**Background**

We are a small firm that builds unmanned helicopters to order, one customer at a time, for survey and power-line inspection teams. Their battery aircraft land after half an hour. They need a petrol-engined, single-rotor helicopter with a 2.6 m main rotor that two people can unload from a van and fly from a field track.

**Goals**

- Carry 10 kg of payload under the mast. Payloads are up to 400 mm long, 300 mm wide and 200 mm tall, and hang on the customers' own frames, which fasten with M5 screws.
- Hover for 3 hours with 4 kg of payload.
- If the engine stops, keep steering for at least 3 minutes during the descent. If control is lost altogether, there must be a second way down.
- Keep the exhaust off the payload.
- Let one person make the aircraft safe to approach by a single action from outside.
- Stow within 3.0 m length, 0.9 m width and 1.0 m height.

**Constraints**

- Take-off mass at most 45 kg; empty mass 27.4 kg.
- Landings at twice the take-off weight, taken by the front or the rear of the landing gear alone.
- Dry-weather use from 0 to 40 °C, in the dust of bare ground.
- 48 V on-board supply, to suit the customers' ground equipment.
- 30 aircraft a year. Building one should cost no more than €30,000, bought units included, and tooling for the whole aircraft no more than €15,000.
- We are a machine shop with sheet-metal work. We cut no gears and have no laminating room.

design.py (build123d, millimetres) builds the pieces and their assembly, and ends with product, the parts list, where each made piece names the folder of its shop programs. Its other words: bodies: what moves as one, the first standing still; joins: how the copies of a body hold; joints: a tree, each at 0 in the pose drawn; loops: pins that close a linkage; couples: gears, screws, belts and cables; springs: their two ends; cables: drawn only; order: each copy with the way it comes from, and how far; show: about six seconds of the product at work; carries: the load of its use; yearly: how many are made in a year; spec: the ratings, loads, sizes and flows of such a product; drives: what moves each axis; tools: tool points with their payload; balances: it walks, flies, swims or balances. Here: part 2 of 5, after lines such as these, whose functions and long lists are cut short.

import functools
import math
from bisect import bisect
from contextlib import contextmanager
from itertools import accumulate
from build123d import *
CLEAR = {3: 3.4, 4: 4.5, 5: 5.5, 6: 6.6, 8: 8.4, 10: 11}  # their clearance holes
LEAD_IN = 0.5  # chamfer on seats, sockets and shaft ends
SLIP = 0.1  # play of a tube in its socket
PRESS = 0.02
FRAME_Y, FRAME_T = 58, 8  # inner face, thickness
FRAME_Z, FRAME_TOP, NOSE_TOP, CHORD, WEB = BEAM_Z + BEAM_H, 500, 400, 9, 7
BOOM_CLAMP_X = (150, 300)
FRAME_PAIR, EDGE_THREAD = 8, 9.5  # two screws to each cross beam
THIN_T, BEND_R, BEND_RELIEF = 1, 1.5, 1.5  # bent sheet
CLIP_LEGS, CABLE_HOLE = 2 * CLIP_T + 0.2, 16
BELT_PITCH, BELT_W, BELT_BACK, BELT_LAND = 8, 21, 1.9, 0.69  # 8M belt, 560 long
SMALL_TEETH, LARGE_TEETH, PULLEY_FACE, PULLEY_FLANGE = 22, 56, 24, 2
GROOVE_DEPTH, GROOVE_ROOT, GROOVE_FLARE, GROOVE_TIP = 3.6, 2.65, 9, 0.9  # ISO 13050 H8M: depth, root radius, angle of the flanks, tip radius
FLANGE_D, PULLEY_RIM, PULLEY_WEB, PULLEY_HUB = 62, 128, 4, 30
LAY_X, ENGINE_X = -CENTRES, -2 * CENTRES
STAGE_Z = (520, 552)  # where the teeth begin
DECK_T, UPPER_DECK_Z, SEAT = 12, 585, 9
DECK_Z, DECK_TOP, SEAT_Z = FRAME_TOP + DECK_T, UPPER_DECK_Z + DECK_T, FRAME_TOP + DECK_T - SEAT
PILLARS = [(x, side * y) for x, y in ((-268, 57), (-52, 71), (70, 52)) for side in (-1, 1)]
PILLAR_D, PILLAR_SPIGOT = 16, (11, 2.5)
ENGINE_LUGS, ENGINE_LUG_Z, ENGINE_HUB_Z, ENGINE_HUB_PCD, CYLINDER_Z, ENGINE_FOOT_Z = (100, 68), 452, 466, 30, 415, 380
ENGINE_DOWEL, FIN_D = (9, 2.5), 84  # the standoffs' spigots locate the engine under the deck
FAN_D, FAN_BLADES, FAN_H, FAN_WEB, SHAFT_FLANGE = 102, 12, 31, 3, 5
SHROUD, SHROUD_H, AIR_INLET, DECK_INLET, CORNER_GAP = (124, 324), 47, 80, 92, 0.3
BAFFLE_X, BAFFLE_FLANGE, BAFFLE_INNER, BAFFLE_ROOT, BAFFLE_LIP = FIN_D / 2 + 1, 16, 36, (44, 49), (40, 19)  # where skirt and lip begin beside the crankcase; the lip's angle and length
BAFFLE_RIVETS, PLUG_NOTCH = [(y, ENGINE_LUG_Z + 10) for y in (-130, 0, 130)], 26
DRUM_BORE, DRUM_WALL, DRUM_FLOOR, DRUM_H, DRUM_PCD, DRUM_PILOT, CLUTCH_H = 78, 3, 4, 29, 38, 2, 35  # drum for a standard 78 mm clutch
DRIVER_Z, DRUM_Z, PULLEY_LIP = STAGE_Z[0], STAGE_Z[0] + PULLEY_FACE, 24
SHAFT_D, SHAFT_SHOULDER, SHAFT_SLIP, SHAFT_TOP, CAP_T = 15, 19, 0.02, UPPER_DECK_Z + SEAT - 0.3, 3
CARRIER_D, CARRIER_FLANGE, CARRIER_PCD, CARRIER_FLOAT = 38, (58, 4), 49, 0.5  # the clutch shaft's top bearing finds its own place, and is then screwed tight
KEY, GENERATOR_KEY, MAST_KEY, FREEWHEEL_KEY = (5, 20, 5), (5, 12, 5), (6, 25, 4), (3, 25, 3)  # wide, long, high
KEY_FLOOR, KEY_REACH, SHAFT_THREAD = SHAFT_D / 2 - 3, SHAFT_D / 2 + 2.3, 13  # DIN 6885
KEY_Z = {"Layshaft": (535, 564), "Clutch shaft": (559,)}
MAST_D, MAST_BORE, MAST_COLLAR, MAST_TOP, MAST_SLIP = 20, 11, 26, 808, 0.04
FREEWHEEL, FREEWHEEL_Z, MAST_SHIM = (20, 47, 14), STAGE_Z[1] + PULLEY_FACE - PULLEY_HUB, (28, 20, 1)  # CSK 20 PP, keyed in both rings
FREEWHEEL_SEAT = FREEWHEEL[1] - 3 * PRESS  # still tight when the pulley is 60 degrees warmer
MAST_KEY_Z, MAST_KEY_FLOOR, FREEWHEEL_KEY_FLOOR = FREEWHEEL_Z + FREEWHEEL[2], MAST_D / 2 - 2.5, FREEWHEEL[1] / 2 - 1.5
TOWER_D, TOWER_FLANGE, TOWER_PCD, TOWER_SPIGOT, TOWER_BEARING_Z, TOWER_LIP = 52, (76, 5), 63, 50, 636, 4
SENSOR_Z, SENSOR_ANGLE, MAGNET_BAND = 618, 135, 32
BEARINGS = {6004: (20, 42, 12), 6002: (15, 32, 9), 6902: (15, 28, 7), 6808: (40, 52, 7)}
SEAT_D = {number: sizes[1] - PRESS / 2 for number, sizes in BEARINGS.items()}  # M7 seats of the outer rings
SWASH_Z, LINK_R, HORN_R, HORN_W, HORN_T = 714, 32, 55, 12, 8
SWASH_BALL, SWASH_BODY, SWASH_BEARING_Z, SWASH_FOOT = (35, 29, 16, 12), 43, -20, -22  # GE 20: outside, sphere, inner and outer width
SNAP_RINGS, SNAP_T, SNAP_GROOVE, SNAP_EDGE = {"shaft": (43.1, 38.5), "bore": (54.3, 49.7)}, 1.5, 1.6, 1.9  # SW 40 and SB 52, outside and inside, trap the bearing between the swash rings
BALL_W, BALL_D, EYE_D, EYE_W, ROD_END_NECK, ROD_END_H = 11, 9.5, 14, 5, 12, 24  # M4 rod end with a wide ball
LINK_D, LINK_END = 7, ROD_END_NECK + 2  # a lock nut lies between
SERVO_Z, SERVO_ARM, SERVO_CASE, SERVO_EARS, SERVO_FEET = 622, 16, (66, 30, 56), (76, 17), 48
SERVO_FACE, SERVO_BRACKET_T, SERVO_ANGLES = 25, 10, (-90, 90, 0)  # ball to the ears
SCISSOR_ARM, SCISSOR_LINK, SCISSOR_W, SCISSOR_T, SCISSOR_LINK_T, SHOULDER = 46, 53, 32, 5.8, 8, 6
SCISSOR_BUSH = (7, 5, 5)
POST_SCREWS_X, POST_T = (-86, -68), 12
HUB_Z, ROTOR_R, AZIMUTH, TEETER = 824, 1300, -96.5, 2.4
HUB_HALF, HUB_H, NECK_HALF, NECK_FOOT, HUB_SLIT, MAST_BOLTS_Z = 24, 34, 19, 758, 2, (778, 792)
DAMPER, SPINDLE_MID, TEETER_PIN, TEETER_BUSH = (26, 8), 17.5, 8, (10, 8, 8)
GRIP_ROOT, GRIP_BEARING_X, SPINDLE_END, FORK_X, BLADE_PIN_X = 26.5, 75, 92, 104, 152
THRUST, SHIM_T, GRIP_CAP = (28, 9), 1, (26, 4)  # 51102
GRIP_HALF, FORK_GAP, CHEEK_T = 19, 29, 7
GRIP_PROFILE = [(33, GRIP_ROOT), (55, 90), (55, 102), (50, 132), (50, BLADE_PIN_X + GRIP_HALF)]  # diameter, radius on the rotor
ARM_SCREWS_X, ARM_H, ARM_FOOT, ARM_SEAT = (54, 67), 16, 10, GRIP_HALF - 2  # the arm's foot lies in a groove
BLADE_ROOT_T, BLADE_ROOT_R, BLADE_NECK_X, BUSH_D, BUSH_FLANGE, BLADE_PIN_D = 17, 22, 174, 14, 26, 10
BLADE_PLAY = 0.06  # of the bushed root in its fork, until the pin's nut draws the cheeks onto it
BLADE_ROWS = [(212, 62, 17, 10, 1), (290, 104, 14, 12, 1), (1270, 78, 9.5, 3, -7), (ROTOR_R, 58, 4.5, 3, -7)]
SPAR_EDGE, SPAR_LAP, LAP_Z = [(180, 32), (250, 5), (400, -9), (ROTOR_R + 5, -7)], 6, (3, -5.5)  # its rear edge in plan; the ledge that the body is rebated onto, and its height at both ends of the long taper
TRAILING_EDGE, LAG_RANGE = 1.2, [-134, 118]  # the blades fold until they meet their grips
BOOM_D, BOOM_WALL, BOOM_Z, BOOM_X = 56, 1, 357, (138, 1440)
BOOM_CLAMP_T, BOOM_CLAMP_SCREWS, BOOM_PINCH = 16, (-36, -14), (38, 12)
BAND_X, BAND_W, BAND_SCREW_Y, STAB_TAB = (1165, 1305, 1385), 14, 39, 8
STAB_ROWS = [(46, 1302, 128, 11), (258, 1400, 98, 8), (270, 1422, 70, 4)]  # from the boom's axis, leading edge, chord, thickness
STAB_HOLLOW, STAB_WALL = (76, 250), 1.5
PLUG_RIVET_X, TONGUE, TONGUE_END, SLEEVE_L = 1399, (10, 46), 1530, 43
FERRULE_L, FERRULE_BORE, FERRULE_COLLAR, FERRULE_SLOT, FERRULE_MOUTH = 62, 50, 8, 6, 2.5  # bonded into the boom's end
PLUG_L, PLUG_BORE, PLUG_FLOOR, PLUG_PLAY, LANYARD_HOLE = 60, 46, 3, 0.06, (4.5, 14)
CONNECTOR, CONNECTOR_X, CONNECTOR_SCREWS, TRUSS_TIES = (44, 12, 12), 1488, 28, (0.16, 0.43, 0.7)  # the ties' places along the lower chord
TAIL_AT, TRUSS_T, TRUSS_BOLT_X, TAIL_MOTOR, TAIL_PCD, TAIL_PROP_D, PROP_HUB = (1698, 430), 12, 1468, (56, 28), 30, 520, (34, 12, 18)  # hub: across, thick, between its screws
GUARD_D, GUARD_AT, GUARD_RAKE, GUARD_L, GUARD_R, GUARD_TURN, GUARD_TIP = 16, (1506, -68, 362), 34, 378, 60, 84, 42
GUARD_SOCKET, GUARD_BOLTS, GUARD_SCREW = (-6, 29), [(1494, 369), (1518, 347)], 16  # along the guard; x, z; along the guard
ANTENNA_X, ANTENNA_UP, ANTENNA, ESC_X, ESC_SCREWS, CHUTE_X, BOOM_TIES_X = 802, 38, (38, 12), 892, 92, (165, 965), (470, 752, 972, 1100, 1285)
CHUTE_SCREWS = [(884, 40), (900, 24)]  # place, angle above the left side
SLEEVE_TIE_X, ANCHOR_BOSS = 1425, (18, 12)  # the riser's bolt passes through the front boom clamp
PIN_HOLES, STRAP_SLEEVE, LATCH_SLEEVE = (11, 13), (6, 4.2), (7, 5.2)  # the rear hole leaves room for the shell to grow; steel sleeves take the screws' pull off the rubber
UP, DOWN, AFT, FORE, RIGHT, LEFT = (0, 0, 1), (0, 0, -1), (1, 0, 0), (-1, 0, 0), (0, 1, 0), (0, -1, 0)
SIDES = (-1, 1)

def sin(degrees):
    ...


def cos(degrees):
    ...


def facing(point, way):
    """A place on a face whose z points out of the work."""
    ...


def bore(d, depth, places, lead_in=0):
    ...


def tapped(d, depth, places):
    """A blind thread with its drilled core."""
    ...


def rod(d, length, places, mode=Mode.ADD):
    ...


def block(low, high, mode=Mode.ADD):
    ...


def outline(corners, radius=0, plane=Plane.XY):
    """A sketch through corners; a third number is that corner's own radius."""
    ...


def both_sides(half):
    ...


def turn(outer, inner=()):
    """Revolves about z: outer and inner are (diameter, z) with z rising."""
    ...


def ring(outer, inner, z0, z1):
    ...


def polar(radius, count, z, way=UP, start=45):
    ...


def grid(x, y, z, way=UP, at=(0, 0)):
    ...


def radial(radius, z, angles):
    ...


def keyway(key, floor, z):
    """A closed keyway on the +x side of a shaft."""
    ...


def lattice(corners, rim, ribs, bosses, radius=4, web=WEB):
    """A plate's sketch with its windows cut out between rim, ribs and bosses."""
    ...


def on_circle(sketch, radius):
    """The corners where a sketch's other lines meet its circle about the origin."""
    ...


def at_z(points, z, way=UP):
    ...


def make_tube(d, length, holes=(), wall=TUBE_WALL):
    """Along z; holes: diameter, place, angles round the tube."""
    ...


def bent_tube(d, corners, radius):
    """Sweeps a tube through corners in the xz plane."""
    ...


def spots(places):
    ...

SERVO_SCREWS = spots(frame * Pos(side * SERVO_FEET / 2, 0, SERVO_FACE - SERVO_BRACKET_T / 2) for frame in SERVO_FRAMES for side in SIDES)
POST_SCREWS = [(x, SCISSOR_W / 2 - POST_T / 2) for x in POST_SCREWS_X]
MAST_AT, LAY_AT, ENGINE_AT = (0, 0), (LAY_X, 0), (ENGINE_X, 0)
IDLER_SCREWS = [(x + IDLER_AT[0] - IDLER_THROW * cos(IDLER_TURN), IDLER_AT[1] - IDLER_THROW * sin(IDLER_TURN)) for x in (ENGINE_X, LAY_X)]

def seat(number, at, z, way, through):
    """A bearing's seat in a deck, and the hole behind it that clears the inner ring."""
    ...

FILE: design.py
def make_upper_deck():
    (x0, y0), (x1, y1), (x2, y2) = PILLARS[1::2]
    shape = both_sides([(x0 - 11, y0 + 10, 10), (x1 - 6, y1 + 12, 20), (x2 - 26, y1 + 12, 10), (x2 + 14, y2 + 6, 10)])
    shape[1] = (IDLER_SCREWS[0][0] - 6, y1 + 8, 20)
    shape[2:2] = [(x1 - 6, y1 + 12)]
    ribs = [(MAST_AT, p) for p in PILLARS[2:]] + [(LAY_AT, p) for p in PILLARS[2:4]] + [(ENGINE_AT, p) for p in PILLARS[:2]] + [(MAST_AT, ENGINE_AT), tuple(POST_SCREWS)]
    ribs += [(hub, (1.5 * LAY_X, side * y1)) for hub in (LAY_AT, ENGINE_AT) for side in SIDES]
    ribs += [(hub, screw) for hub, screw in zip((ENGINE_AT, LAY_AT), IDLER_SCREWS)]
    with BuildPart() as deck:
        bosses = [([MAST_AT], TOWER_FLANGE[0] / 2), ([LAY_AT], 21), ([ENGINE_AT], CARRIER_FLANGE[0] / 2), (PILLARS + IDLER_SCREWS, 10), (SERVO_SCREWS + POST_SCREWS, 7)]
        extrude(lattice(shape, CHORD - 3, ribs, bosses, web=WEB - 1), DECK_T)
        seat(6002, LAY_AT, 0, DOWN, 27)
        bore(CARRIER_D + 2 * CARRIER_FLOAT, DECK_T, at_z([ENGINE_AT], DECK_T))
        bore(4, DECK_T, [Pos(ENGINE_AT) * place for place in polar(CARRIER_PCD / 2, 3, DECK_T, start=0)])
        bore(TOWER_SPIGOT, DECK_T, at_z([MAST_AT], DECK_T))
        bore(5, DECK_T, polar(TOWER_PCD / 2, 4, DECK_T, start=0))
        bore(CLEAR[4], DECK_T, at_z(SERVO_SCREWS + POST_SCREWS, DECK_T))
        bore(CLEAR[6], DECK_T, at_z(PILLARS + IDLER_SCREWS, DECK_T))
        bore(PILLAR_SPIGOT[0], PILLAR_SPIGOT[1] + 0.5, at_z(PILLARS, 0, DOWN))
    return deck.part


PILLAR_FOOT = [(PILLAR_SPIGOT[0] - 1, -PILLAR_SPIGOT[1]), (PILLAR_SPIGOT[0] - 0.05, LEAD_IN - PILLAR_SPIGOT[1]), (PILLAR_SPIGOT[0] - 0.05, 0), (PILLAR_D, 0)]
PILLAR_PROFILE = PILLAR_FOOT + [(d, UPPER_DECK_Z - DECK_Z - z) for d, z in PILLAR_FOOT[::-1]]
IDLER_STANDOFF = (14, CLEAR[6], STAGE_Z[1] - STAGE_Z[0])
STANDOFF_L, DOWEL_L = FRAME_TOP - ENGINE_LUG_Z - 2 * THIN_T, ENGINE_DOWEL[1] + THIN_T  # a baffle lies under it and the shroud over it
STANDOFF_FOOT = [(ENGINE_DOWEL[0] - 0.8, -DOWEL_L), (ENGINE_DOWEL[0] - 0.05, 0.4 - DOWEL_L), (ENGINE_DOWEL[0] - 0.05, 0), (14, 0)]
STANDOFF_PROFILE = STANDOFF_FOOT + [(d, STANDOFF_L - z) for d, z in STANDOFF_FOOT[::-1]]
CARRIER_PROFILE = [(CARRIER_D - 1, 0), (CARRIER_D, LEAD_IN), (CARRIER_D, DECK_T), (CARRIER_FLANGE[0], DECK_T), (CARRIER_FLANGE[0], DECK_T + CARRIER_FLANGE[1])]
CARRIER_BORE = [(SEAT_D[6002] + 1, 0), (SEAT_D[6002], LEAD_IN), (SEAT_D[6002], SEAT + 1), (27, SEAT + 1), (27, DECK_T + CARRIER_FLANGE[1])]  # the engine sets the shaft's height, so the bearing has room to settle


def make_engine_standoff():
    with BuildPart() as standoff:
        turn(STANDOFF_PROFILE, [(CLEAR[6], -DOWEL_L), (CLEAR[6], STANDOFF_L + DOWEL_L)])
    return standoff.part


def make_bearing_carrier():
    with BuildPart() as carrier:
        turn(CARRIER_PROFILE, CARRIER_BORE)
        bore(CLEAR[5], CARRIER_FLANGE[1], polar(CARRIER_PCD / 2, 3, DECK_T + CARRIER_FLANGE[1], start=0))
    return carrier.part


def make_pillar():
    with BuildPart() as pillar:
        turn(PILLAR_PROFILE, [(CLEAR[6], PILLAR_PROFILE[0][1]), (CLEAR[6], PILLAR_PROFILE[-1][1])])
    return pillar.part


def tip_radius(teeth):
    return teeth * BELT_PITCH / math.pi / 2 - BELT_LAND


def toothed(teeth):
    """The section of an 8M pulley, with a groove on +x."""
    tip = tip_radius(teeth)
    root, reach = tip - GROOVE_DEPTH + GROOVE_ROOT, 2 * GROOVE_ROOT
    foot = (root - GROOVE_ROOT * sin(GROOVE_FLARE), GROOVE_ROOT * cos(GROOVE_FLARE))
    with BuildSketch() as groove:
        Polygon(*both_sides([foot, (foot[0] + reach * cos(GROOVE_FLARE), foot[1] + reach * sin(GROOVE_FLARE))])[::-1], align=None)
        with Locations((root, 0)):
            Circle(GROOVE_ROOT)
    with BuildSketch() as section:
        Circle(tip)
        with PolarLocations(0, teeth):
            add(groove.sketch, mode=Mode.SUBTRACT)
        fillet(on_circle(section, tip), GROOVE_TIP)
    return section.sketch


def keyed_bore(z0, z1):
    bore(SHAFT_D, z1 - z0, [(0, 0, z1)])
    block((0, -KEY[0] / 2, z0), (KEY_REACH, KEY[0] / 2, z1), Mode.SUBTRACT)


def large_pulley(hub_d):
    extrude(toothed(LARGE_TEETH), PULLEY_FACE)
    bore(PULLEY_RIM, PULLEY_FACE - PULLEY_WEB, [(0, 0, PULLEY_FACE)])
    rod(hub_d, PULLEY_HUB, [(0, 0, 0)])
    bore((PULLEY_RIM - hub_d) / 2 - 10, PULLEY_WEB, polar((PULLEY_RIM + hub_d) / 4, 5 if hub_d < 40 else 8, PULLEY_WEB))


def make_lay_pulley():
    with BuildPart() as pulley:
        large_pulley(30)
        keyed_bore(0, PULLEY_HUB)
    return pulley.part


def make_main_pulley():
    """Is fitted with its web upward, so that it hangs on the freewheels by its lip."""
    with BuildPart() as pulley:
        large_pulley(58)
        bore(FREEWHEEL_SEAT, 2 * FREEWHEEL[2], [(0, 0, PULLEY_HUB)], LEAD_IN)
        bore(FREEWHEEL[1] - 6, PULLEY_HUB, [(0, 0, PULLEY_HUB)])
        block((0, -FREEWHEEL_KEY[0] / 2, 0), (FREEWHEEL_KEY_FLOOR + FREEWHEEL_KEY[2], FREEWHEEL_KEY[0] / 2, PULLEY_HUB), Mode.SUBTRACT)
    return pulley.part


def small_pulley():
    rod(FLANGE_D, PULLEY_FLANGE, [(0, 0, -PULLEY_FLANGE)])
    extrude(toothed(SMALL_TEETH), PULLEY_FACE)


def make_lay_pinion():
    with BuildPart() as pulley:
        small_pulley()
        keyed_bore(-PULLEY_FLANGE, PULLEY_FACE)
    return pulley.part


def make_clutch_pulley():
    """Both bearings go into one seat, between its lip and the drum."""
    with BuildPart() as pulley:
        small_pulley()
        bore(PULLEY_LIP, PULLEY_FACE + PULLEY_FLANGE, [(0, 0, PULLEY_FACE)])
        bore(SEAT_D[6902], PULLEY_FACE, [(0, 0, PULLEY_FACE)], LEAD_IN)
        tapped(4, EDGE_THREAD, polar(DRUM_PCD / 2, 4, PULLEY_FACE))
    return pulley.part


FLANGE_H = UPPER_DECK_Z - STAGE_Z[1] - PULLEY_FACE
FLANGE_PROFILE = [(FLANGE_D, 0), (FLANGE_D, PULLEY_FLANGE), (SHAFT_SHOULDER + 1, PULLEY_FLANGE), (SHAFT_SHOULDER + 1, FLANGE_H)]


def make_belt_flange():
    with BuildPart() as flange:
        turn(FLANGE_PROFILE, [(SHAFT_D + SLIP, 0), (SHAFT_D + SLIP, FLANGE_H)])
    return flange.part


DRUM_SPIGOT = SEAT_D[6902] - SHAFT_SLIP  # centres the drum in the seat of the pulley's bearings
DRUM_OUTSIDE = [(DRUM_SPIGOT - 1, -DRUM_PILOT), (DRUM_SPIGOT, LEAD_IN - DRUM_PILOT), (DRUM_SPIGOT, 0), (DRUM_BORE + 2 * DRUM_WALL, 0), (DRUM_BORE + 2 * DRUM_WALL, DRUM_H)]
DRUM_INSIDE = [(PULLEY_LIP, -DRUM_PILOT), (PULLEY_LIP, DRUM_FLOOR), (DRUM_BORE, DRUM_FLOOR), (DRUM_BORE, DRUM_H - LEAD_IN), (DRUM_BORE + 1, DRUM_H)]


def make_clutch_drum():
    with BuildPart() as drum:
        turn(DRUM_OUTSIDE, DRUM_INSIDE)
        bore(CLEAR[4], DRUM_FLOOR, polar(DRUM_PCD / 2, 4, DRUM_FLOOR))
        bore(11, DRUM_FLOOR, polar(DRUM_BORE / 2 - 8, 8, DRUM_FLOOR, start=22.5))  # the linings' dust leaves here
    return drum.part


def make_ring(outer, inner, height):
    with BuildPart() as part:
        ring(outer, inner, 0, height)
    return part.part


SHAFT_SPACER = (SHAFT_SHOULDER, SHAFT_D + SLIP, UPPER_DECK_Z - DRUM_Z + DRUM_PILOT - CLUTCH_H)
SEAT_SPACER = (BEARINGS[6902][1] - SLIP, PULLEY_LIP, PULLEY_FACE - DRUM_PILOT - 2 * BEARINGS[6902][2])
SHAFT_CAP, SPINDLE_CAP, THRUST_SHIM = (20, CLEAR[6], CAP_T), (GRIP_CAP[0], CLEAR[10], GRIP_CAP[1]), (THRUST[0], 20, SHIM_T)
SHAFT_END = [(SHAFT_D - SHAFT_SLIP, SHAFT_TOP - LEAD_IN), (SHAFT_D - SHAFT_SLIP - 1, SHAFT_TOP)]
LAYSHAFT_PROFILE = [(SHAFT_D - 1, SEAT_Z), (SHAFT_D + PRESS / 2, SEAT_Z + LEAD_IN), (SHAFT_D + PRESS / 2, DECK_Z), (SHAFT_SHOULDER, DECK_Z), (SHAFT_SHOULDER, STAGE_Z[0]), (SHAFT_D - SHAFT_SLIP, STAGE_Z[0]), *SHAFT_END]
FLANGE_Z = ENGINE_HUB_Z + FAN_WEB
CLUTCH_SHAFT_PROFILE = [(42, FLANGE_Z), (42, FLANGE_Z + SHAFT_FLANGE), (SHAFT_SHOULDER, FLANGE_Z + SHAFT_FLANGE), (SHAFT_SHOULDER, DRIVER_Z), (SHAFT_D - SHAFT_SLIP, DRIVER_Z), *SHAFT_END]
PILOT_D, PILOT_H = 12, 4  # the crankshaft's pilot, over the fan's web


def keyed_shaft(profile, name):
    turn(profile)
    tapped(6, SHAFT_THREAD, [(0, 0, SHAFT_TOP)])
    for z in KEY_Z[name]:
        keyway(KEY, KEY_FLOOR, z)


def make_layshaft():
    with BuildPart() as shaft:
        keyed_shaft(LAYSHAFT_PROFILE, "Layshaft")
    return shaft.part


def make_clutch_shaft():
    with BuildPart() as shaft:
        keyed_shaft(CLUTCH_SHAFT_PROFILE, "Clutch shaft")
        bore(PILOT_D, PILOT_H + 1, [facing((0, 0, FLANGE_Z), DOWN)])
        bore(CLEAR[5], SHAFT_FLANGE, polar(ENGINE_HUB_PCD / 2, 4, FLANGE_Z + SHAFT_FLANGE))
    return shaft.part


SLEEVE_Z = FREEWHEEL_Z + 2 * FREEWHEEL[2] + MAST_SHIM[2]  # the shim is chosen to leave the mast 0.1 of end float
SLIDE_Z = TOWER_BEARING_Z + BEARINGS[6004][2] + 2  # above it the mast is eased for the swashplate's ball and the hub
MAST_PROFILE = [(MAST_D - 1, SEAT_Z), (MAST_D + PRESS / 2, SEAT_Z + LEAD_IN), (MAST_D + PRESS / 2, SEAT_Z + BEARINGS[6004][2]), (MAST_COLLAR, SEAT_Z + BEARINGS[6004][2]), (MAST_COLLAR, FREEWHEEL_Z),
                (MAST_D - PRESS / 2, FREEWHEEL_Z), (MAST_D - PRESS / 2, SLIDE_Z), (MAST_D - MAST_SLIP, SLIDE_Z + 1), (MAST_D - MAST_SLIP, MAST_TOP - 1), (MAST_D - MAST_SLIP - 2, MAST_TOP)]


def make_mast():
    with BuildPart() as mast:
        turn(MAST_PROFILE, [(MAST_BORE, SEAT_Z), (MAST_BORE, MAST_TOP)])
        keyway(MAST_KEY, MAST_KEY_FLOOR, MAST_KEY_Z)
        for z in MAST_BOLTS_Z:
            bore(5.1, MAST_D + 2, radial(MAST_D / 2 + 1, z, [0]))
    return mast.part


SLEEVE_PROFILE = [(MAST_COLLAR, SLEEVE_Z), (MAST_COLLAR, SENSOR_Z - 6), (MAGNET_BAND, SENSOR_Z - 6), (MAGNET_BAND, SENSOR_Z + 6), (MAST_COLLAR, SENSOR_Z + 6), (MAST_COLLAR, TOWER_BEARING_Z)]


def make_mast_sleeve():
    """Passes the lift from the freewheels to the upper bearing, and carries the magnets that the rotor's sensor counts."""
    with BuildPart() as sleeve:
        turn(SLEEVE_PROFILE, [(MAST_D + SLIP, SLEEVE_Z), (MAST_D + SLIP, TOWER_BEARING_Z)])
        bore(6.1, 3.5, radial(MAGNET_BAND / 2, SENSOR_Z, (0, 180)))
        bore(4, 7, radial(MAGNET_BAND / 2, SENSOR_Z, [90]))
    return sleeve.part


TOWER_H = TOWER_BEARING_Z + BEARINGS[6004][2] + TOWER_LIP - DECK_TOP
TOWER_PROFILE = [(TOWER_SPIGOT - 1, -3), (TOWER_SPIGOT - 0.04, LEAD_IN - 3), (TOWER_SPIGOT - 0.04, 0), (TOWER_FLANGE[0], 0), TOWER_FLANGE, (TOWER_D, TOWER_FLANGE[1]), (TOWER_D, TOWER_H - 2), (TOWER_D - 4, TOWER_H)]
TOWER_BORE = [(43, -3), (43, TOWER_BEARING_Z - DECK_TOP - 1), (SEAT_D[6004], TOWER_BEARING_Z - DECK_TOP), (SEAT_D[6004], TOWER_H - TOWER_LIP), (35, TOWER_H - TOWER_LIP), (35, TOWER_H)]


def make_mast_tower():
    with BuildPart() as tower:
        turn(TOWER_PROFILE, TOWER_BORE)
        bore(CLEAR[5], TOWER_FLANGE[1], polar(TOWER_PCD / 2, 4, TOWER_FLANGE[1], start=0))
        bore(8, 8, radial(TOWER_D / 2 + 1, SENSOR_Z - DECK_TOP, [SENSOR_ANGLE]))
    return tower.part


def make_fan():
    with BuildPart() as fan:
        rod(FAN_D, FAN_WEB, [(0, 0, 0)])
        with BuildSketch():
            with PolarLocations(FAN_D / 2 - 10.5, FAN_BLADES):
                SlotOverall(20, 2.5, rotation=25)
        extrude(amount=FAN_H)
        bore(PILOT_D, FAN_WEB, [(0, 0, FAN_WEB)])
        bore(CLEAR[5], FAN_WEB, polar(ENGINE_HUB_PCD / 2, 4, FAN_WEB))
    return fan.part


DOWEL_HOLE = ENGINE_DOWEL[0] + 0.5
SHROUD_HOLES = [([(0, 0)], AIR_INLET), (spots(grid(*ENGINE_LUGS, 0)), DOWEL_HOLE), ([(x - ENGINE_X, y) for x, y in PILLARS[:2]], 7)]
SHROUD_KNEE, SHROUD_TONGUE = BEND_R + THIN_T + BEND_RELIEF, FRAME_TOP - CYLINDER_Z
# The walls below their bends, as (along, depth): they close the corners, and a tongue comes down over each cylinder head, round its spark plug
SHROUD_WALLS = [[(span / 2 - THIN_T - CORNER_GAP, depth) for depth in (SHROUD_KNEE, SHROUD_H)] for span in SHROUD[::-1]]
SHROUD_WALLS[1] += [(BAFFLE_X + THIN_T, SHROUD_H), (BAFFLE_X + THIN_T, SHROUD_TONGUE), (PLUG_NOTCH / 2, SHROUD_TONGUE), (PLUG_NOTCH / 2, SHROUD_TONGUE - PLUG_NOTCH / 2, PLUG_NOTCH / 2 - 1)]


def make_shroud():
    """A folded hood over the fan. With the baffles and the crankcase it shuts a room whose way out lies between the fins."""
    with BuildPart() as shroud:
        for plane, beside, (span, length), wall in zip((Plane.XZ, Plane.YZ), (Plane.YZ, Plane.XZ), (SHROUD, SHROUD[::-1]), SHROUD_WALLS):
            half = [(span / 2 - THIN_T, -THIN_T, BEND_R), (span / 2 - THIN_T, -SHROUD_KNEE), (span / 2, -SHROUD_KNEE), (span / 2, 0, BEND_R + THIN_T)]
            extrude(outline(half + [(-c[0], *c[1:]) for c in half[::-1]], plane=plane), length / 2 - SHROUD_KNEE, both=True)
            corners = [(u, -depth, *r) for u, depth, *r in wall]
            for side in SIDES:
                extrude(outline(corners + [(-c[0], *c[1:]) for c in corners[::-1]], plane=beside.offset(side * (span - THIN_T) / 2)), THIN_T / 2, both=True)
        for places, d in SHROUD_HOLES:
            bore(d, THIN_T, at_z(places, 0))
        bore(3.3, THIN_T, [facing((side * SHROUD[0] / 2, y, z - FRAME_TOP), (side, 0, 0)) for side in SIDES for y, z in BAFFLE_RIVETS])
    return shroud.part


BAFFLE_OUT, BAFFLE_END = SHROUD[0] / 2 - THIN_T, SHROUD[1] / 2 - THIN_T - 2 * CORNER_GAP
BAFFLE_KNEE = CYLINDER_Z - ENGINE_LUG_Z - BAFFLE_X * math.tan(math.radians(BAFFLE_LIP[0] / 2))


def make_baffle():
    """Lies on the engine's lugs, at z = 0, and is riveted to the shroud. Its skirts hug the fins and turn in under them."""
    (angle, long), (skirt_y, lip_y), t, inner, outer = BAFFLE_LIP, BAFFLE_ROOT, THIN_T, BEND_R, BEND_R + THIN_T
    tip = (BAFFLE_X - long * sin(angle), BAFFLE_KNEE - long * cos(angle))
    flange = [(BAFFLE_OUT, 0, outer), (BAFFLE_OUT, BAFFLE_FLANGE), (BAFFLE_OUT - t, BAFFLE_FLANGE), (BAFFLE_OUT - t, t, inner)]
    skirt = [(BAFFLE_X, t, outer), (BAFFLE_X, BAFFLE_KNEE, inner), tip, (tip[0] + t * cos(angle), tip[1] - t * sin(angle)),
             (BAFFLE_X + t, BAFFLE_KNEE - t * math.tan(math.radians(angle / 2)), outer), (BAFFLE_X + t, 0, inner)]
    with BuildPart() as baffle:
        extrude(outline(flange + skirt, plane=Plane.XZ), BAFFLE_END, both=True)
        block((0, -skirt_y, t), (BAFFLE_X + outer + BEND_RELIEF, skirt_y, BAFFLE_KNEE), Mode.SUBTRACT)
        block((0, -lip_y, BAFFLE_KNEE + 3), (BAFFLE_OUT, lip_y, BAFFLE_KNEE - long), Mode.SUBTRACT)
        block((BAFFLE_INNER, BEND_RELIEF - skirt_y, 0), (BAFFLE_OUT - outer, skirt_y - BEND_RELIEF, t))
        bore(DOWEL_HOLE, t, [(ENGINE_LUGS[0] / 2, side * ENGINE_LUGS[1] / 2, t) for side in SIDES])
        bore(3.3, t, [facing((BAFFLE_OUT, y, z - ENGINE_LUG_Z), AFT) for y, z in BAFFLE_RIVETS])
    return baffle.part


# ================================================================ Swashplate and its links
def make_servo_bracket():
    (length, width, _), foot = SERVO_CASE, DECK_TOP - SERVO_Z
    half, notch = SERVO_EARS[0] / 2 + 6, length / 2 + 0.4
    with BuildPart() as bracket:
        extrude(outline([(-half, foot, 3), (half, foot, 3), (half, width / 2, 3), (notch, width / 2, 1), (notch, -width / 2 - 0.4, 1), (-notch, -width / 2 - 0.4, 1), (-notch, width / 2, 1), (-half, width / 2, 3)]), SERVO_BRACKET_T)
        bore(4, SERVO_BRACKET_T, grid(*SERVO_EARS, SERVO_BRACKET_T))
        bore(4, -width / 2 - foot, [facing((side * SERVO_FEET / 2, foot, SERVO_BRACKET_T / 2), LEFT) for side in SIDES])
    return bracket.part


POST_PIVOT = (-HORN_R - SCISSOR_ARM, SWASH_Z - SCISSOR_LINK)


def make_scissor_post():
    """Lies in x and z of the aircraft."""
    (front, rear), (x, z) = POST_SCREWS_X, POST_PIVOT
    with BuildPart() as post:
        extrude(outline([(front - 7, DECK_TOP), (rear + 7, DECK_TOP), (rear + 7, DECK_TOP + 15, 4), (x + 6, z + 8, 6), (x - 9, z + 8, 7), (x - 7, z - 10, 20), (front - 7, DECK_TOP + 15, 20)]), POST_T)
        bore(4, POST_T, [(x, z, POST_T)])
        tapped(4, EDGE_THREAD, [facing((screw, DECK_TOP, POST_T / 2), LEFT) for screw in POST_SCREWS_X])
    return post.part


def cross(radius, reach, width):
    with BuildSketch() as plan:
        Circle(radius)
        Rectangle(2 * reach, width)
        Rectangle(width, 2 * reach)
        fillet(on_circle(plan, radius), 4.5)
    return plan.sketch


HORN_FACE, SWASH_TOP, RACE_HALF = HORN_R - BALL_W / 2, SWASH_BEARING_Z + BEARINGS[6808][2], SWASH_BALL[3] / 2
SWASH_JOURNAL, SWASH_BORE = BEARINGS[6808][0] - 2 * PRESS, BEARINGS[6808][1] + 2 * PRESS  # the snap rings take the links' pull of 600 N; retaining compound keeps the rings from creeping
SPIGOT_END, DISH_FLOOR = SWASH_BEARING_Z - SNAP_GROOVE - SNAP_EDGE, SWASH_TOP + SNAP_GROOVE + SNAP_EDGE
SWASH_SPIGOT = [(SWASH_JOURNAL - 1, SPIGOT_END), (SWASH_JOURNAL, SPIGOT_END + LEAD_IN), (SWASH_JOURNAL, SWASH_TOP), (SWASH_BODY, SWASH_TOP), (SWASH_BODY, -RACE_HALF)]
SWASH_SEAT = [(32, SPIGOT_END), (32, -RACE_HALF), (SWASH_BALL[0] - 2 * PRESS, -RACE_HALF), (SWASH_BALL[0] - 2 * PRESS, RACE_HALF - LEAD_IN), (SWASH_BALL[0] + 1, RACE_HALF)]


def make_upper_swash_ring():
    reach = LINK_R - BALL_W / 2
    with BuildPart() as swash:
        turn(SWASH_SPIGOT + [(2 * LINK_R, -RACE_HALF), (2 * LINK_R, RACE_HALF)], SWASH_SEAT)
        add(Pos(0, 0, SWASH_BEARING_Z - SNAP_GROOVE) * make_ring(SWASH_BODY, SNAP_RINGS["shaft"][1], SNAP_GROOVE), mode=Mode.SUBTRACT)
        extrude(cross(SWASH_BODY / 2 + 0.5, reach, 10), 30, both=True, mode=Mode.INTERSECT)
        bore(4, 10, radial(reach, 0, range(0, 360, 90)))
    return swash.part


DISH_OUTSIDE = [(2 * HORN_FACE - 28, SWASH_FOOT), (2 * HORN_FACE + 2, SWASH_FOOT + 15), (2 * HORN_FACE + 2, 5)]
DISH_INSIDE = [(48, SWASH_FOOT), (48, SWASH_BEARING_Z), (SWASH_BORE, SWASH_BEARING_Z), (SWASH_BORE, DISH_FLOOR - LEAD_IN), (SWASH_BORE + 1, DISH_FLOOR), (2 * (HORN_FACE - HORN_T) - 8, DISH_FLOOR),
               (2 * (HORN_FACE - HORN_T), DISH_FLOOR + 4), (2 * (HORN_FACE - HORN_T), 5)]


def make_lower_swash_ring():
    with BuildPart() as swash:
        turn(DISH_OUTSIDE, DISH_INSIDE)
        rod(SNAP_RINGS["bore"][0], SNAP_GROOVE, [(0, 0, SWASH_TOP)], Mode.SUBTRACT)
        extrude(cross(30, HORN_FACE, HORN_W), 30, both=True, mode=Mode.INTERSECT)
        bore(4, HORN_T + 1, radial(HORN_FACE, 0, range(0, 360, 90)))
    return swash.part


SERVO_LINK_L, PITCH_LINK_L = SWASH_Z - SERVO_Z - 2 * LINK_END, HUB_Z - SWASH_Z - 2 * LINK_END
LINK_THREAD = ROD_END_H - LINK_END + 1.5


def make_link(length):
    with BuildPart() as link:
        turn([(LINK_D - 1, 0), (LINK_D, LEAD_IN), (LINK_D, length - LEAD_IN), (LINK_D - 1, length)])
        tapped(4, LINK_THREAD, [facing((0, 0, length), UP), facing((0, 0, 0), DOWN)])
    return link.part


def make_pitch_link():
    """A turnbuckle, with a left-hand thread below: a tommy bar turns it to track the blades."""
    with BuildPart() as link:
        add(make_link(PITCH_LINK_L))
        bore(2.5, LINK_D + 2, radial(LINK_D / 2 + 1, PITCH_LINK_L / 2, [0]))
    return link.part


def make_scissor_arm():
    with BuildPart() as arm:
        with BuildSketch():
            SlotCenterToCenter(SCISSOR_ARM, 11)
        extrude(amount=SCISSOR_T)
        bore(SCISSOR_BUSH[0], SCISSOR_T, [(side * SCISSOR_ARM / 2, 0, SCISSOR_T) for side in SIDES], 0.3)
    return arm.part


def make_scissor_link():
    """Hangs along -y from its hinge, which runs along x."""
    half, end = SCISSOR_W / 2, LINK_END - SCISSOR_LINK
    with BuildPart() as link:
        with BuildSketch():
            add(outline([(-half, 5), (-half, -6), (-4.5, end), (4.5, end), (half, -6), (half, 5)], 1))
            add(outline([(-9.5, -6), (0, -29), (9.5, -6)], 3.2), mode=Mode.SUBTRACT)
        extrude(amount=SCISSOR_LINK_T / 2, both=True)
        tapped(4, 7.5, [facing((half, 0, 0), AFT)])
        tapped(4, LINK_THREAD, [facing((0, end, 0), LEFT)])
    return link.part


# ================================================================ Rotor head
SCISSOR_PIVOT, SLIT_TOP = (LINK_R - SCISSOR_ARM, SWASH_Z + SCISSOR_LINK), MAST_BOLTS_Z[1] + 9 - HUB_Z

def make_hub():
    """The blades lie along x. Its neck is slit, and two bolts draw it onto the mast and pass through both."""
    foot, head = NECK_FOOT - HUB_Z, -HUB_H / 2
    with BuildPart() as hub:
        with BuildSketch(Plane.XY.offset(head)):
            RectangleRounded(2 * HUB_HALF, 2 * GRIP_HALF, 3)
        extrude(amount=HUB_H)
        chamfer(hub.faces().sort_by(Axis.Z)[-1].edges(), 1.5)
        with BuildSketch(Plane.XY.offset(foot)):
            RectangleRounded(2 * NECK_HALF, SCISSOR_W, 2)
        extrude(amount=head - foot)
        bore(MAST_D, MAST_TOP - NECK_FOOT + 0.5, [facing((0, 0, foot), DOWN)], LEAD_IN)
        bore(DAMPER[0] - 4, 2 * HUB_HALF, radial(HUB_HALF, 0, [0]))
        bore(DAMPER[0], DAMPER[1], radial(HUB_HALF, 0, (0, 180)), LEAD_IN)
        bore(TEETER_BUSH[0], 2 * GRIP_HALF, radial(GRIP_HALF, 0, [90]))
        with BuildSketch(Plane.XZ):
            with Locations((0, foot)):
                SlotOverall(2 * (SLIT_TOP - foot), HUB_SLIT, rotation=90)
        extrude(amount=GRIP_HALF, both=True, mode=Mode.SUBTRACT)
        for z in MAST_BOLTS_Z:
            bore(CLEAR[5], NECK_HALF, radial(NECK_HALF, z - HUB_Z, [0]))
            bore(5, NECK_HALF, radial(NECK_HALF, z - HUB_Z, [180]))
        tapped(4, 7.5, [facing((side * SCISSOR_PIVOT[0], side * SCISSOR_W / 2, SCISSOR_PIVOT[1] - HUB_Z), (0, side, 0)) for side in SIDES])
    return hub.part


SPINDLE_HALF = [(SPINDLE_MID, GRIP_ROOT), (SHAFT_D - SHAFT_SLIP, GRIP_ROOT), (SHAFT_D - SHAFT_SLIP, SPINDLE_END - LEAD_IN), (SHAFT_D - SHAFT_SLIP - 1, SPINDLE_END)]
SPINDLE_THREAD = 23.5


def make_spindle():
    with BuildPart() as spindle:
        turn([(d, -z) for d, z in SPINDLE_HALF[::-1]] + SPINDLE_HALF)
        tapped(10, SPINDLE_THREAD, [facing((0, 0, side * SPINDLE_END), (0, 0, side)) for side in SIDES])
        bore(TEETER_PIN, SPINDLE_MID + 2, radial(SPINDLE_MID / 2 + 1, 0, [90]))
    return spindle.part


TEETER_HALF = [(TEETER_PIN + PRESS, SPINDLE_MID / 2), (TEETER_PIN - 0.03, SPINDLE_MID / 2 + 1), (TEETER_PIN - 0.03, GRIP_HALF - LEAD_IN), (TEETER_PIN - 1, GRIP_HALF)]


def make_teeter_pin():
    """Is pressed into the spindle, and takes the rotor's torque from the hub's two bushes."""
    with BuildPart() as pin:
        turn([(d, -z) for d, z in TEETER_HALF[::-1]] + TEETER_HALF)
    return pin.part


ROOT_SEAT = GRIP_ROOT + BEARINGS[6902][2]
GRIP_BORE = [(29, GRIP_ROOT), (SEAT_D[6902], GRIP_ROOT + LEAD_IN), (SEAT_D[6902], ROOT_SEAT), (24, ROOT_SEAT), (24, ROOT_SEAT + 3), (20.5, ROOT_SEAT + 3), (20.5, GRIP_BEARING_X - 3), (24, GRIP_BEARING_X - 3),
             (24, GRIP_BEARING_X), (SEAT_D[6902], GRIP_BEARING_X), (SEAT_D[6902], GRIP_BEARING_X + BEARINGS[6902][2] - LEAD_IN), (28.6, GRIP_BEARING_X + BEARINGS[6902][2]), (28.6, GRIP_PROFILE[-1][1])]


def make_blade_grip():
    """z runs out along the blade, and x down."""
    end, top = GRIP_PROFILE[-1][1], FORK_GAP / 2 + CHEEK_T
    with BuildPart() as grip:
        turn(GRIP_PROFILE, GRIP_BORE)
        with BuildSketch(Plane.YZ):
            SlotOverall(2 * end, 2 * GRIP_HALF, rotation=90)
        extrude(amount=30, both=True, mode=Mode.INTERSECT)
        extrude(outline([(-FORK_GAP / 2, FORK_X, 8.5), (FORK_GAP / 2, FORK_X, 8.5), (FORK_GAP / 2, end + 9), (-FORK_GAP / 2, end + 9)], plane=Plane.XZ), 30, both=True, mode=Mode.SUBTRACT)
        for side in SIDES:
            extrude(outline([(side * top, 128, 12), (side * top, end + 9), (side * 40, end + 9), (side * 40, 104)], plane=Plane.XZ), 30, both=True, mode=Mode.SUBTRACT)
        bore(BLADE_PIN_D, 2 * top, [facing((top, 0, BLADE_PIN_X), AFT)])
        extrude(outline([(side * (ARM_H + 0.04) / 2, z) for side, z in ((-1, 0), (1, 0), (1, ARM_SCREWS_X[1] + 12), (-1, ARM_SCREWS_X[1] + 12))], 4.5, Plane.XZ.offset(ARM_SEAT)), 3, mode=Mode.SUBTRACT)
        bore(4, ARM_SEAT, [facing((0, -ARM_SEAT, x), LEFT) for x in ARM_SCREWS_X])
    return grip.part


def make_pitch_arm():
    (near, far), seat_y, foot, (inner, outer) = ARM_SCREWS_X, -ARM_SEAT, -ARM_SEAT - ARM_FOOT, (-LINK_R + 6, -LINK_R - 6)
    with BuildPart() as arm:
        extrude(outline([(BALL_W / 2, inner), (BALL_W / 2, outer, 2), (near - 20, outer, 10), (near - 7, foot, 6), (far + 7, foot, 3), (far + 7, seat_y), (near - 9, seat_y, 3), (near - 22, inner, 8)]), ARM_H / 2, both=True)
        bore(CLEAR[4], ARM_FOOT, [facing((x, foot, 0), LEFT) for x in ARM_SCREWS_X])
        tapped(4, 8.5, [facing((BALL_W / 2, -LINK_R, 0), FORE)])
    return arm.part


def airfoil(chord, thickness, camber=0.018, edge=TRAILING_EDGE):
    """Runs of (along, up) from the nose: upper face, trailing edge, lower face, nose."""
    def point(u, side):
        x = u * u
        half = 5 * (thickness - edge * 0.3) * (0.2969 * u - 0.126 * x - 0.3516 * x ** 2 + 0.2843 * x ** 3 - 0.1036 * x ** 4) + edge / 2 * x
        return chord * x, side * half + chord * camber * 9.5 * x * (1 - x) ** 3

    upper, lower = ([point(0.3 + 0.7 * k / 8, side) for k in range(9)] for side in (1, -1))
    return [upper, [upper[-1], lower[-1]], lower[::-1], [point(abs(k) * 0.075, math.copysign(1, k)) for k in range(-4, 5)]]


def section(runs):
    return Face(Wire([Edge.make_spline([Vector(p) for p in run], parameters=list(range(len(run)))) if len(run) > 2 else Edge.make_line(*run) for run in runs]))


def blade_section(x, chord, thickness, pitch, droop):
    """The leading edge faces -y."""
    return section([[(x, (a - 0.27 * chord) * cos(pitch) + b * sin(pitch), droop + b * cos(pitch) - (a - 0.27 * chord) * sin(pitch)) for a, b in run] for run in airfoil(chord, thickness)])


def plain_blade():
    corners = [(BLADE_NECK_X, j * BLADE_ROOT_R, k * BLADE_ROOT_T / 2) for j, k in ((-1, 1), (1, 1), (1, -1), (-1, -1), (-1, 1))]
    with BuildPart() as blade:
        loft([section(list(zip(corners, corners[1:]))), *(blade_section(*row) for row in BLADE_ROWS)], ruled=True)
        with BuildSketch():
            with Locations((BLADE_PIN_X, 0)):
                Circle(BLADE_ROOT_R)
                Rectangle(BLADE_NECK_X - BLADE_PIN_X, 2 * BLADE_ROOT_R, align=(Align.MIN, Align.CENTER))
        extrude(amount=BLADE_ROOT_T / 2, both=True)
    return blade.part


LEDGE_EDGE = SPAR_EDGE[:2] + [(x, y + SPAR_LAP) for x, y in SPAR_EDGE[2:]]
LAP_PLANE = Plane((BLADE_ROWS[1][0], 0, LAP_Z[0]), z_dir=(LAP_Z[0] - LAP_Z[1], 0, BLADE_ROWS[2][0] - BLADE_ROWS[1][0]))


def spar_room(glue=0):
    """All that lies ahead of the joint between spar and body, with a glue line."""
    rear, ledge = ([(x, y + glue) for x, y in edge] for edge in (SPAR_EDGE, LEDGE_EDGE))
    root, tip = BLADE_PIN_X - 2 * BLADE_ROOT_R, rear[-1][0]
    with BuildPart() as rebate:
        extrude(outline(rear[1:] + [(tip, 20), (rear[1][0], 20)]), 40, both=True)
        split(bisect_by=LAP_PLANE.offset(glue), keep=Keep.TOP)
    with BuildPart() as room:
        extrude(outline(ledge + [(tip, -60), (root, -60), (root, ledge[0][1])]), 30, both=True)
        add(rebate.part, mode=Mode.SUBTRACT)
    return room.part


def make_blade_spar():
    with BuildPart() as spar:
        add(plain_blade())
        add(spar_room(), mode=Mode.INTERSECT)
        bore(BUSH_D, BLADE_ROOT_T, [facing((BLADE_PIN_X, 0, side * BLADE_ROOT_T / 2), (0, 0, side)) for side in SIDES], LEAD_IN)
    return spar.part


def make_blade():
    with BuildPart() as blade:
        add(plain_blade())
        add(spar_room(SLIP), mode=Mode.SUBTRACT)
    return blade.part


BUSH_H = (FORK_GAP - BLADE_PLAY - BLADE_ROOT_T) / 2
BUSH_PROFILE = [(BUSH_D - 1, -8), (BUSH_D + PRESS, LEAD_IN - 8), (BUSH_D + PRESS, 0), (BUSH_FLANGE, 0), (BUSH_FLANGE, BUSH_H - LEAD_IN), (BUSH_FLANGE - 1, BUSH_H)]


def make_blade_bush():
    with BuildPart() as bush:
        turn(BUSH_PROFILE, [(BLADE_PIN_D, BUSH_PROFILE[0][1]), (BLADE_PIN_D, BUSH_PROFILE[-1][1])])
    return bush.part


def make_damper():
    """Is squeezed by a tenth between hub and spindle."""
    return make_ring(DAMPER[0] + 0.6, SPINDLE_MID - 0.3, DAMPER[1])


# ================================================================ Tail
# The boom's pieces lie along their z, with x to the aircraft's right and y up
ESC_HOLES = [(ESC_X + side * ESC_SCREWS / 2, 270) for side in SIDES]
CHUTE_HOLES = [(x, 180 - angle) for x, angle in CHUTE_SCREWS] + ESC_HOLES
PLUG_RIVETS = range(45, 360, 90)
CABLE_HOLES = [(side * 34, BOOM_CLAMP_SCREWS[0] + 6) for side in SIDES]


def make_boom():
    return make_tube(BOOM_D, BOOM_X[1] - BOOM_X[0], [(CLEAR[4], x - BOOM_X[0], [a]) for x, a in CHUTE_HOLES] + [(3.3, PLUG_RIVET_X - BOOM_X[0], PLUG_RIVETS), (CLEAR[8], BOOM_CLAMP_X[0] - BOOM_X[0], (90, 270))], BOOM_WALL)


def make_boom_clamp():
    (ear, high), low, r = BOOM_PINCH, BOOM_CLAMP_SCREWS[0] - 8, BOOM_D / 2 + 6
    with BuildPart() as clamp:
        with BuildSketch() as profile:
            add(outline([(-FRAME_Y, low, 2), (FRAME_Y, low, 2), (FRAME_Y, -HUB_SLIT / 2, 2), (ear + 8, -HUB_SLIT / 2), (ear + 8, high, 3), (0, high), (0, -HUB_SLIT / 2), (-FRAME_Y, -HUB_SLIT / 2, 2)]))
            Circle(r)
            Rectangle(ANCHOR_BOSS[0], BOOM_D / 2 + ANCHOR_BOSS[1], align=(Align.CENTER, Align.MIN))
            fillet(on_circle(profile, r), 4.5)
            Circle(BOOM_D / 2, mode=Mode.SUBTRACT)
            Rectangle(FRAME_Y, HUB_SLIT, align=(Align.MIN, Align.CENTER), mode=Mode.SUBTRACT)
            with Locations(*CABLE_HOLES):
                Circle(CABLE_HOLE / 2, mode=Mode.SUBTRACT)
        extrude(amount=BOOM_CLAMP_T / 2, both=True)
        tapped(4, EDGE_THREAD, [facing((side * FRAME_Y, z, 0), (side, 0, 0)) for side in SIDES for z in BOOM_CLAMP_SCREWS])
        bore(CLEAR[5], high, [facing((ear, high, 0), RIGHT)])
        tapped(5, 13.5, [facing((ear, -HUB_SLIT / 2, 0), RIGHT)])
        bore(CLEAR[8], -low, [facing((0, low, 0), LEFT)])
        bore(8, 2 * ANCHOR_BOSS[1], [facing((0, BOOM_D / 2 + ANCHOR_BOSS[1], 0), RIGHT)])
    return clamp.part


def make_boom_band():
    top, end = -STAB_TAB / 2, -BAND_SCREW_Y - 6
    with BuildPart() as band:
        with BuildSketch() as profile:
            Circle(r := BOOM_D / 2 + 2.5)
            add(outline([(0, top), (end, top, 2), (end, top - 16, 2), (0, top - 16)]))
            fillet(on_circle(profile, r), 3.2)
            Circle(BOOM_D / 2, mode=Mode.SUBTRACT)
            with Locations((0, top - 7)):
                Rectangle(BOOM_D, HUB_SLIT, align=(Align.MAX, Align.CENTER), mode=Mode.SUBTRACT)
        extrude(amount=BAND_W / 2, both=True)
        bore(CLEAR[4], 7, [facing((-BAND_SCREW_Y, top, 0), RIGHT)])
        bore(4, 9, [facing((-BAND_SCREW_Y, top - 16, 0), LEFT)])
    return band.part


def make_stabiliser():
    """Its origin lies on the boom's axis, under the mast."""
    root = STAB_ROWS[0][0]
    inner = [[a + (b - a) * (y - root) / (STAB_ROWS[1][0] - root) for a, b in zip(*STAB_ROWS[:2])] for y in STAB_HOLLOW]
    inner = [(y, x + 2 * STAB_WALL, 0.75 * chord, thickness - 2 * STAB_WALL) for y, x, chord, thickness in inner]
    with BuildPart() as wing:
        for rows, mode in ((STAB_ROWS, Mode.ADD), (inner, Mode.SUBTRACT)):
            loft([section([[(x + a, -y, b) for a, b in run] for run in airfoil(chord, thickness, 0)]) for y, x, chord, thickness in rows], ruled=True, mode=mode)
        bore(5, 8, [(x + chord / 3, side * 6 - y, 0) for (y, x, chord, _), side in zip(inner, SIDES)])  # the powder is shaken out here
        extrude(outline([(BAND_X[1] - 8, -BAND_SCREW_Y + 6), (BAND_X[1] - 8, -root), (BAND_X[1] + 14, -root - 12), (BAND_X[2] + 8, -root - 12), (BAND_X[2] + 8, -BAND_SCREW_Y + 6)], 3), STAB_TAB / 2, both=True)
        bore(STRAP_SLEEVE[0] + 2 * SLIP, STAB_TAB, [(x, -BAND_SCREW_Y, STAB_TAB / 2) for x in BAND_X[1:]])
    return wing.part


# The plug sits closely in the ferrule, which takes its bending; the tongue's ears, in the ferrule's slots, take its torque. The four rivets only keep it from sliding aft:
# the parachute's charge shears them, and the tail draws the canopy out by a lanyard, over the ferrule's round mouth
FERRULE_D, PLUG_D, PLUG_X = BOOM_D - 2 * BOOM_WALL - 0.3, FERRULE_BORE - PLUG_PLAY, BOOM_X[1] + FERRULE_COLLAR - FERRULE_SLOT
FERRULE_PROFILE = [(FERRULE_D - 0.6, -FERRULE_L), (FERRULE_D, 0.3 - FERRULE_L), (FERRULE_D, 0), (BOOM_D, 0), (BOOM_D, FERRULE_COLLAR)]
FERRULE_INSIDE = [(FERRULE_D - 1.6, -FERRULE_L), (FERRULE_BORE, 4 - FERRULE_L), (FERRULE_BORE, FERRULE_COLLAR)]
PLUG_PROFILE = [(PLUG_D - 1.5, -PLUG_L), (PLUG_D, 1.5 - PLUG_L), (PLUG_D, 0), (BOOM_D, 0), (BOOM_D, TONGUE_END - PLUG_X)]
TRUSS_BOLTS = [(TRUSS_BOLT_X, BOOM_Z), *GUARD_BOLTS]
LOWER_CHORD = (Vector(TONGUE_END + 10, BOOM_Z - TONGUE[1] / 2), Vector(TAIL_AT[0] + 22, TAIL_AT[1] - TAIL_MOTOR[0] / 2 + 6))
CONNECTOR_SPOTS, TRUSS_RIM = [(CONNECTOR_X + side * CONNECTOR_SCREWS / 2, BOOM_Z - TONGUE[1] / 2) for side in SIDES], 5


def make_ferrule():
    with BuildPart() as ferrule:
        turn(FERRULE_PROFILE, FERRULE_INSIDE)
        fillet(ferrule.faces().sort_by(Axis.Z)[-1].edges().sort_by(SortBy.RADIUS)[0], FERRULE_MOUTH)
        block((-(TONGUE[0] + PLUG_PLAY) / 2, -BOOM_D, FERRULE_COLLAR - FERRULE_SLOT), ((TONGUE[0] + PLUG_PLAY) / 2, BOOM_D, FERRULE_COLLAR), Mode.SUBTRACT)
        bore(3.3, 6, radial(BOOM_D / 2, PLUG_RIVET_X - BOOM_X[1], PLUG_RIVETS))
    return ferrule.part


def make_tail_plug():
    with BuildPart() as plug:
        turn(PLUG_PROFILE)
        for side in SIDES:
            block((side * TONGUE[0] / 2, -BOOM_D, -LEAD_IN), (side * BOOM_D, BOOM_D, TONGUE_END), Mode.SUBTRACT)
            block((-BOOM_D, side * TONGUE[1] / 2, FERRULE_SLOT), (BOOM_D, side * BOOM_D, TONGUE_END), Mode.SUBTRACT)
        bore(PLUG_BORE, PLUG_L - PLUG_FLOOR, [facing((0, 0, -PLUG_L), DOWN)])
        bore(3.3, 6, radial(BOOM_D / 2, PLUG_RIVET_X - PLUG_X, PLUG_RIVETS))
        bore(LANYARD_HOLE[0], PLUG_FLOOR - LEAD_IN, [(LANYARD_HOLE[1], 0, -LEAD_IN)])
        for k, (x, z) in enumerate(TRUSS_BOLTS):
            bore(CLEAR[5] if k else 5, TONGUE[0], [facing((TONGUE[0] / 2, z - BOOM_Z, x - PLUG_X), AFT)])
    return plug.part


def make_tail_truss():
    """Lies in x and z of the aircraft: two chords that rise to the motor, and a zigzag between them."""
    (x, z), front, half, pad = TAIL_AT, TRUSS_BOLT_X - 12, TONGUE[1] / 2, TAIL_MOTOR[0] / 2
    upper, lower = (Vector(TONGUE_END - 24, BOOM_Z + half), Vector(x - 6, z + pad)), LOWER_CHORD
    shape = [(front, BOOM_Z - half, 4), (*tuple(lower[0])[:2], 30), (*tuple(lower[1])[:2], 16), (x + pad + 6, z + pad - 8, 22), (*tuple(upper[1])[:2], 24), (*tuple(upper[0])[:2], 30), (front, BOOM_Z + half, 4)]
    nodes = [a + (b - a) * k / 7 for k, (a, b) in zip(range(7), (lower, upper) * 4)]
    with BuildPart() as truss:
        extrude(lattice(shape, TRUSS_RIM, list(zip(nodes, nodes[1:])), [([TAIL_AT], pad - 6), (TRUSS_BOLTS, 22), (CONNECTOR_SPOTS, 14)], 3), TRUSS_T)
        bore(CLEAR[5], TRUSS_T, at_z(TRUSS_BOLTS, TRUSS_T))
        bore(CLEAR[4], TRUSS_T, [Pos(x, z) * place for place in polar(TAIL_PCD / 2, 4, TRUSS_T)])
        bore(14, TRUSS_T, at_z([TAIL_AT], TRUSS_T))
        tapped(4, EDGE_THREAD, [facing((*spot, TRUSS_T / 2), LEFT) for spot in CONNECTOR_SPOTS])
    return truss.part


GUARD_FRAME = Pos(GUARD_AT) * Rot(0, -GUARD_RAKE, 0)  # the guard runs along its -z
GUARD_SIDE = GUARD_AT[1] - GUARD_D / 2 - 4


def make_guard_socket():
    (top, mouth), inner = GUARD_SOCKET, -TONGUE[0] / 2
    rear, front = ((GUARD_FRAME * Pos(side * 13, 0, -mouth)).position for side in (1, -1))
    high, left = BOOM_Z + TONGUE[1] / 2, GUARD_BOLTS[0][0] - 8
    with BuildPart() as socket:
        extrude(outline([(left, high, 4), (left, BOOM_Z - 8, 8), (front.X, front.Z, 2), (rear.X, rear.Z, 2), (rear.X - 6, high, 4)], plane=Plane.XZ.offset(-inner)), inner - GUARD_SIDE)
        with BuildSketch(Plane.XY.offset(front.Z)):
            with Locations(((left + rear.X) / 2 - 2, (inner - 16 + GUARD_SIDE + 24) / 2)):
                RectangleRounded(rear.X - left - 14, inner - GUARD_SIDE - 40, 7)
        extrude(amount=high - front.Z, mode=Mode.SUBTRACT)
        bore(GUARD_D + SLIP, mouth - top, [GUARD_FRAME * facing((0, 0, -mouth), DOWN)])
        tapped(5, 11, [facing((x, inner, z), RIGHT) for x, z in GUARD_BOLTS])
        bore(CLEAR[4], 12, [GUARD_FRAME * facing((0, GUARD_SIDE - GUARD_AT[1], -GUARD_SCREW), LEFT)])
        bore(4, 26, [GUARD_FRAME * facing((0, GUARD_SIDE - GUARD_AT[1], -GUARD_SCREW), LEFT)])
    return socket.part


def make_tail_guard():
    lead = GUARD_R * math.tan(math.radians(GUARD_TURN / 2))
    with BuildPart() as guard:
        bent_tube(GUARD_D, [(0, -GUARD_SOCKET[0]), (0, -GUARD_L - lead), ((lead + GUARD_TIP) * sin(GUARD_TURN), -GUARD_L - lead - (lead + GUARD_TIP) * cos(GUARD_TURN))], GUARD_R)
        bore(CLEAR[4], GUARD_D + 2, radial(GUARD_D / 2 + 1, -GUARD_SCREW, [90]))
    return guard.part


def make_antenna_saddle():
    with BuildPart() as saddle:
        for z, length, width in ((BOOM_D / 2 - 10, 76, 44), (ANTENNA_UP, ANTENNA[0] + 6, ANTENNA[0] + 2)):
            with BuildSketch(Plane.XY.offset(z)):
                RectangleRounded(length, width, 4)
        loft()
        Cylinder(BOOM_D / 2 + SLIP, 100, rotation=(0, 90, 0), mode=Mode.SUBTRACT)
    return saddle.part


# ================================================================ Standard parts
HEADS = {3: (5.5, 3, 2.5), 4: (7, 4, 3), 5: (8.5, 5, 4), 6: (10, 6, 5), 8: (13, 8, 6), 10: (16, 10, 8)}  # across, high, key
SET_SCREW_L = 6


def hexagon(flats, z0, z1, mode=Mode.ADD):
    with BuildSketch(Plane.XY.offset(z0)) as sketch:
        RegularPolygon(flats / 2, 6, major_radius=False)
    extrude(sketch.sketch, z1 - z0, mode=mode)


def make_screw(d, length):
    across, high, key = HEADS[d]
    with BuildPart() as screw:
        turn([(0.8 * d, -length), (d, 0.1 * d - length), (d, 0), (across, 0), (across, 0.9 * high), (0.9 * across, high)])
        hexagon(key, 0.45 * high, high, Mode.SUBTRACT)
    return screw.part


def make_button_screw(d, length):
    with BuildPart() as screw:
        turn([(0.8 * d, -length), (d, 0.1 * d - length), (d, 0), (1.9 * d, 0), (1.9 * d, 0.08 * d), (1.55 * d, 0.33 * d), (0.9 * d, 0.55 * d)])
        hexagon(0.62 * d, 0.2 * d, d, Mode.SUBTRACT)
    return screw.part


def make_set_screw():
    with BuildPart() as screw:
        turn([(3, -SET_SCREW_L), (4, LEAD_IN - SET_SCREW_L), (4, 0)])
        hexagon(2, -2.5, 0, Mode.SUBTRACT)
    return screw.part


def make_shoulder_screw():
    with BuildPart() as screw:
        turn([(3.2, -SHOULDER - 6), (4, -SHOULDER - 5.6), (4, -SHOULDER), (4.96, -SHOULDER), (4.96, 0), (9, 0), (9, 3.6), (8.2, 4)])
        hexagon(2.5, 1.5, 4, Mode.SUBTRACT)
    return screw.part


def make_nut(d, flats, high, collar=0):
    with BuildPart() as nut:
        hexagon(flats, 0, high - collar)
        rod(flats - 0.4, high, [(0, 0, 0)])
        bore(d, high, [(0, 0, high)])
    return nut.part


def make_rivet(grip):
    with BuildPart() as rivet:
        turn([(3.4, -grip - 3.2), (4.6, -grip - 1.6), (4.6, -grip - 0.8), (3.2, -grip), (3.2, 0), (6.7, 0), (6.7, 0.45), (4.3, 1.05), (2.4, 1.3)], [(2, -grip - 3.2), (2, 1.3)])
    return rivet.part


def make_bearing(number, outer):
    bore_d, outside_d, width = BEARINGS[number]
    split_d = bore_d + 0.32 * (outside_d - bore_d)
    with BuildPart() as part:
        if outer:
            turn([(outside_d - 0.6, 0), (outside_d, 0.3), (outside_d, width - 0.3), (outside_d - 0.6, width)], [(split_d + 0.1, 0), (split_d + 0.1, width)])
        else:
            turn([(split_d, 0), (split_d, width)], [(bore_d + 1, 0), (bore_d, 0.5), (bore_d, width - 0.5), (bore_d + 1, width)])
    return part.part


def make_freewheel(outer):
    (bore_d, outside_d, width), split_d = FREEWHEEL, 29
    with BuildPart() as part:
        if outer:
            turn([(outside_d - 1, 0), (outside_d, 0.5), (outside_d, width - 0.5), (outside_d - 1, width)], [(split_d + 0.1, 0), (split_d + 0.1, width)])
            block((FREEWHEEL_KEY_FLOOR, -FREEWHEEL_KEY[0] / 2, 0), (outside_d, FREEWHEEL_KEY[0] / 2, width), Mode.SUBTRACT)
        else:
            turn([(split_d, 0), (split_d, width)], [(bore_d + 1, 0), (bore_d, 0.5), (bore_d, width - 0.5), (bore_d + 1, width)])
            block((0, -MAST_KEY[0] / 2, 0), (MAST_KEY_FLOOR + MAST_KEY[2] + SLIP, MAST_KEY[0] / 2, width), Mode.SUBTRACT)
    return part.part
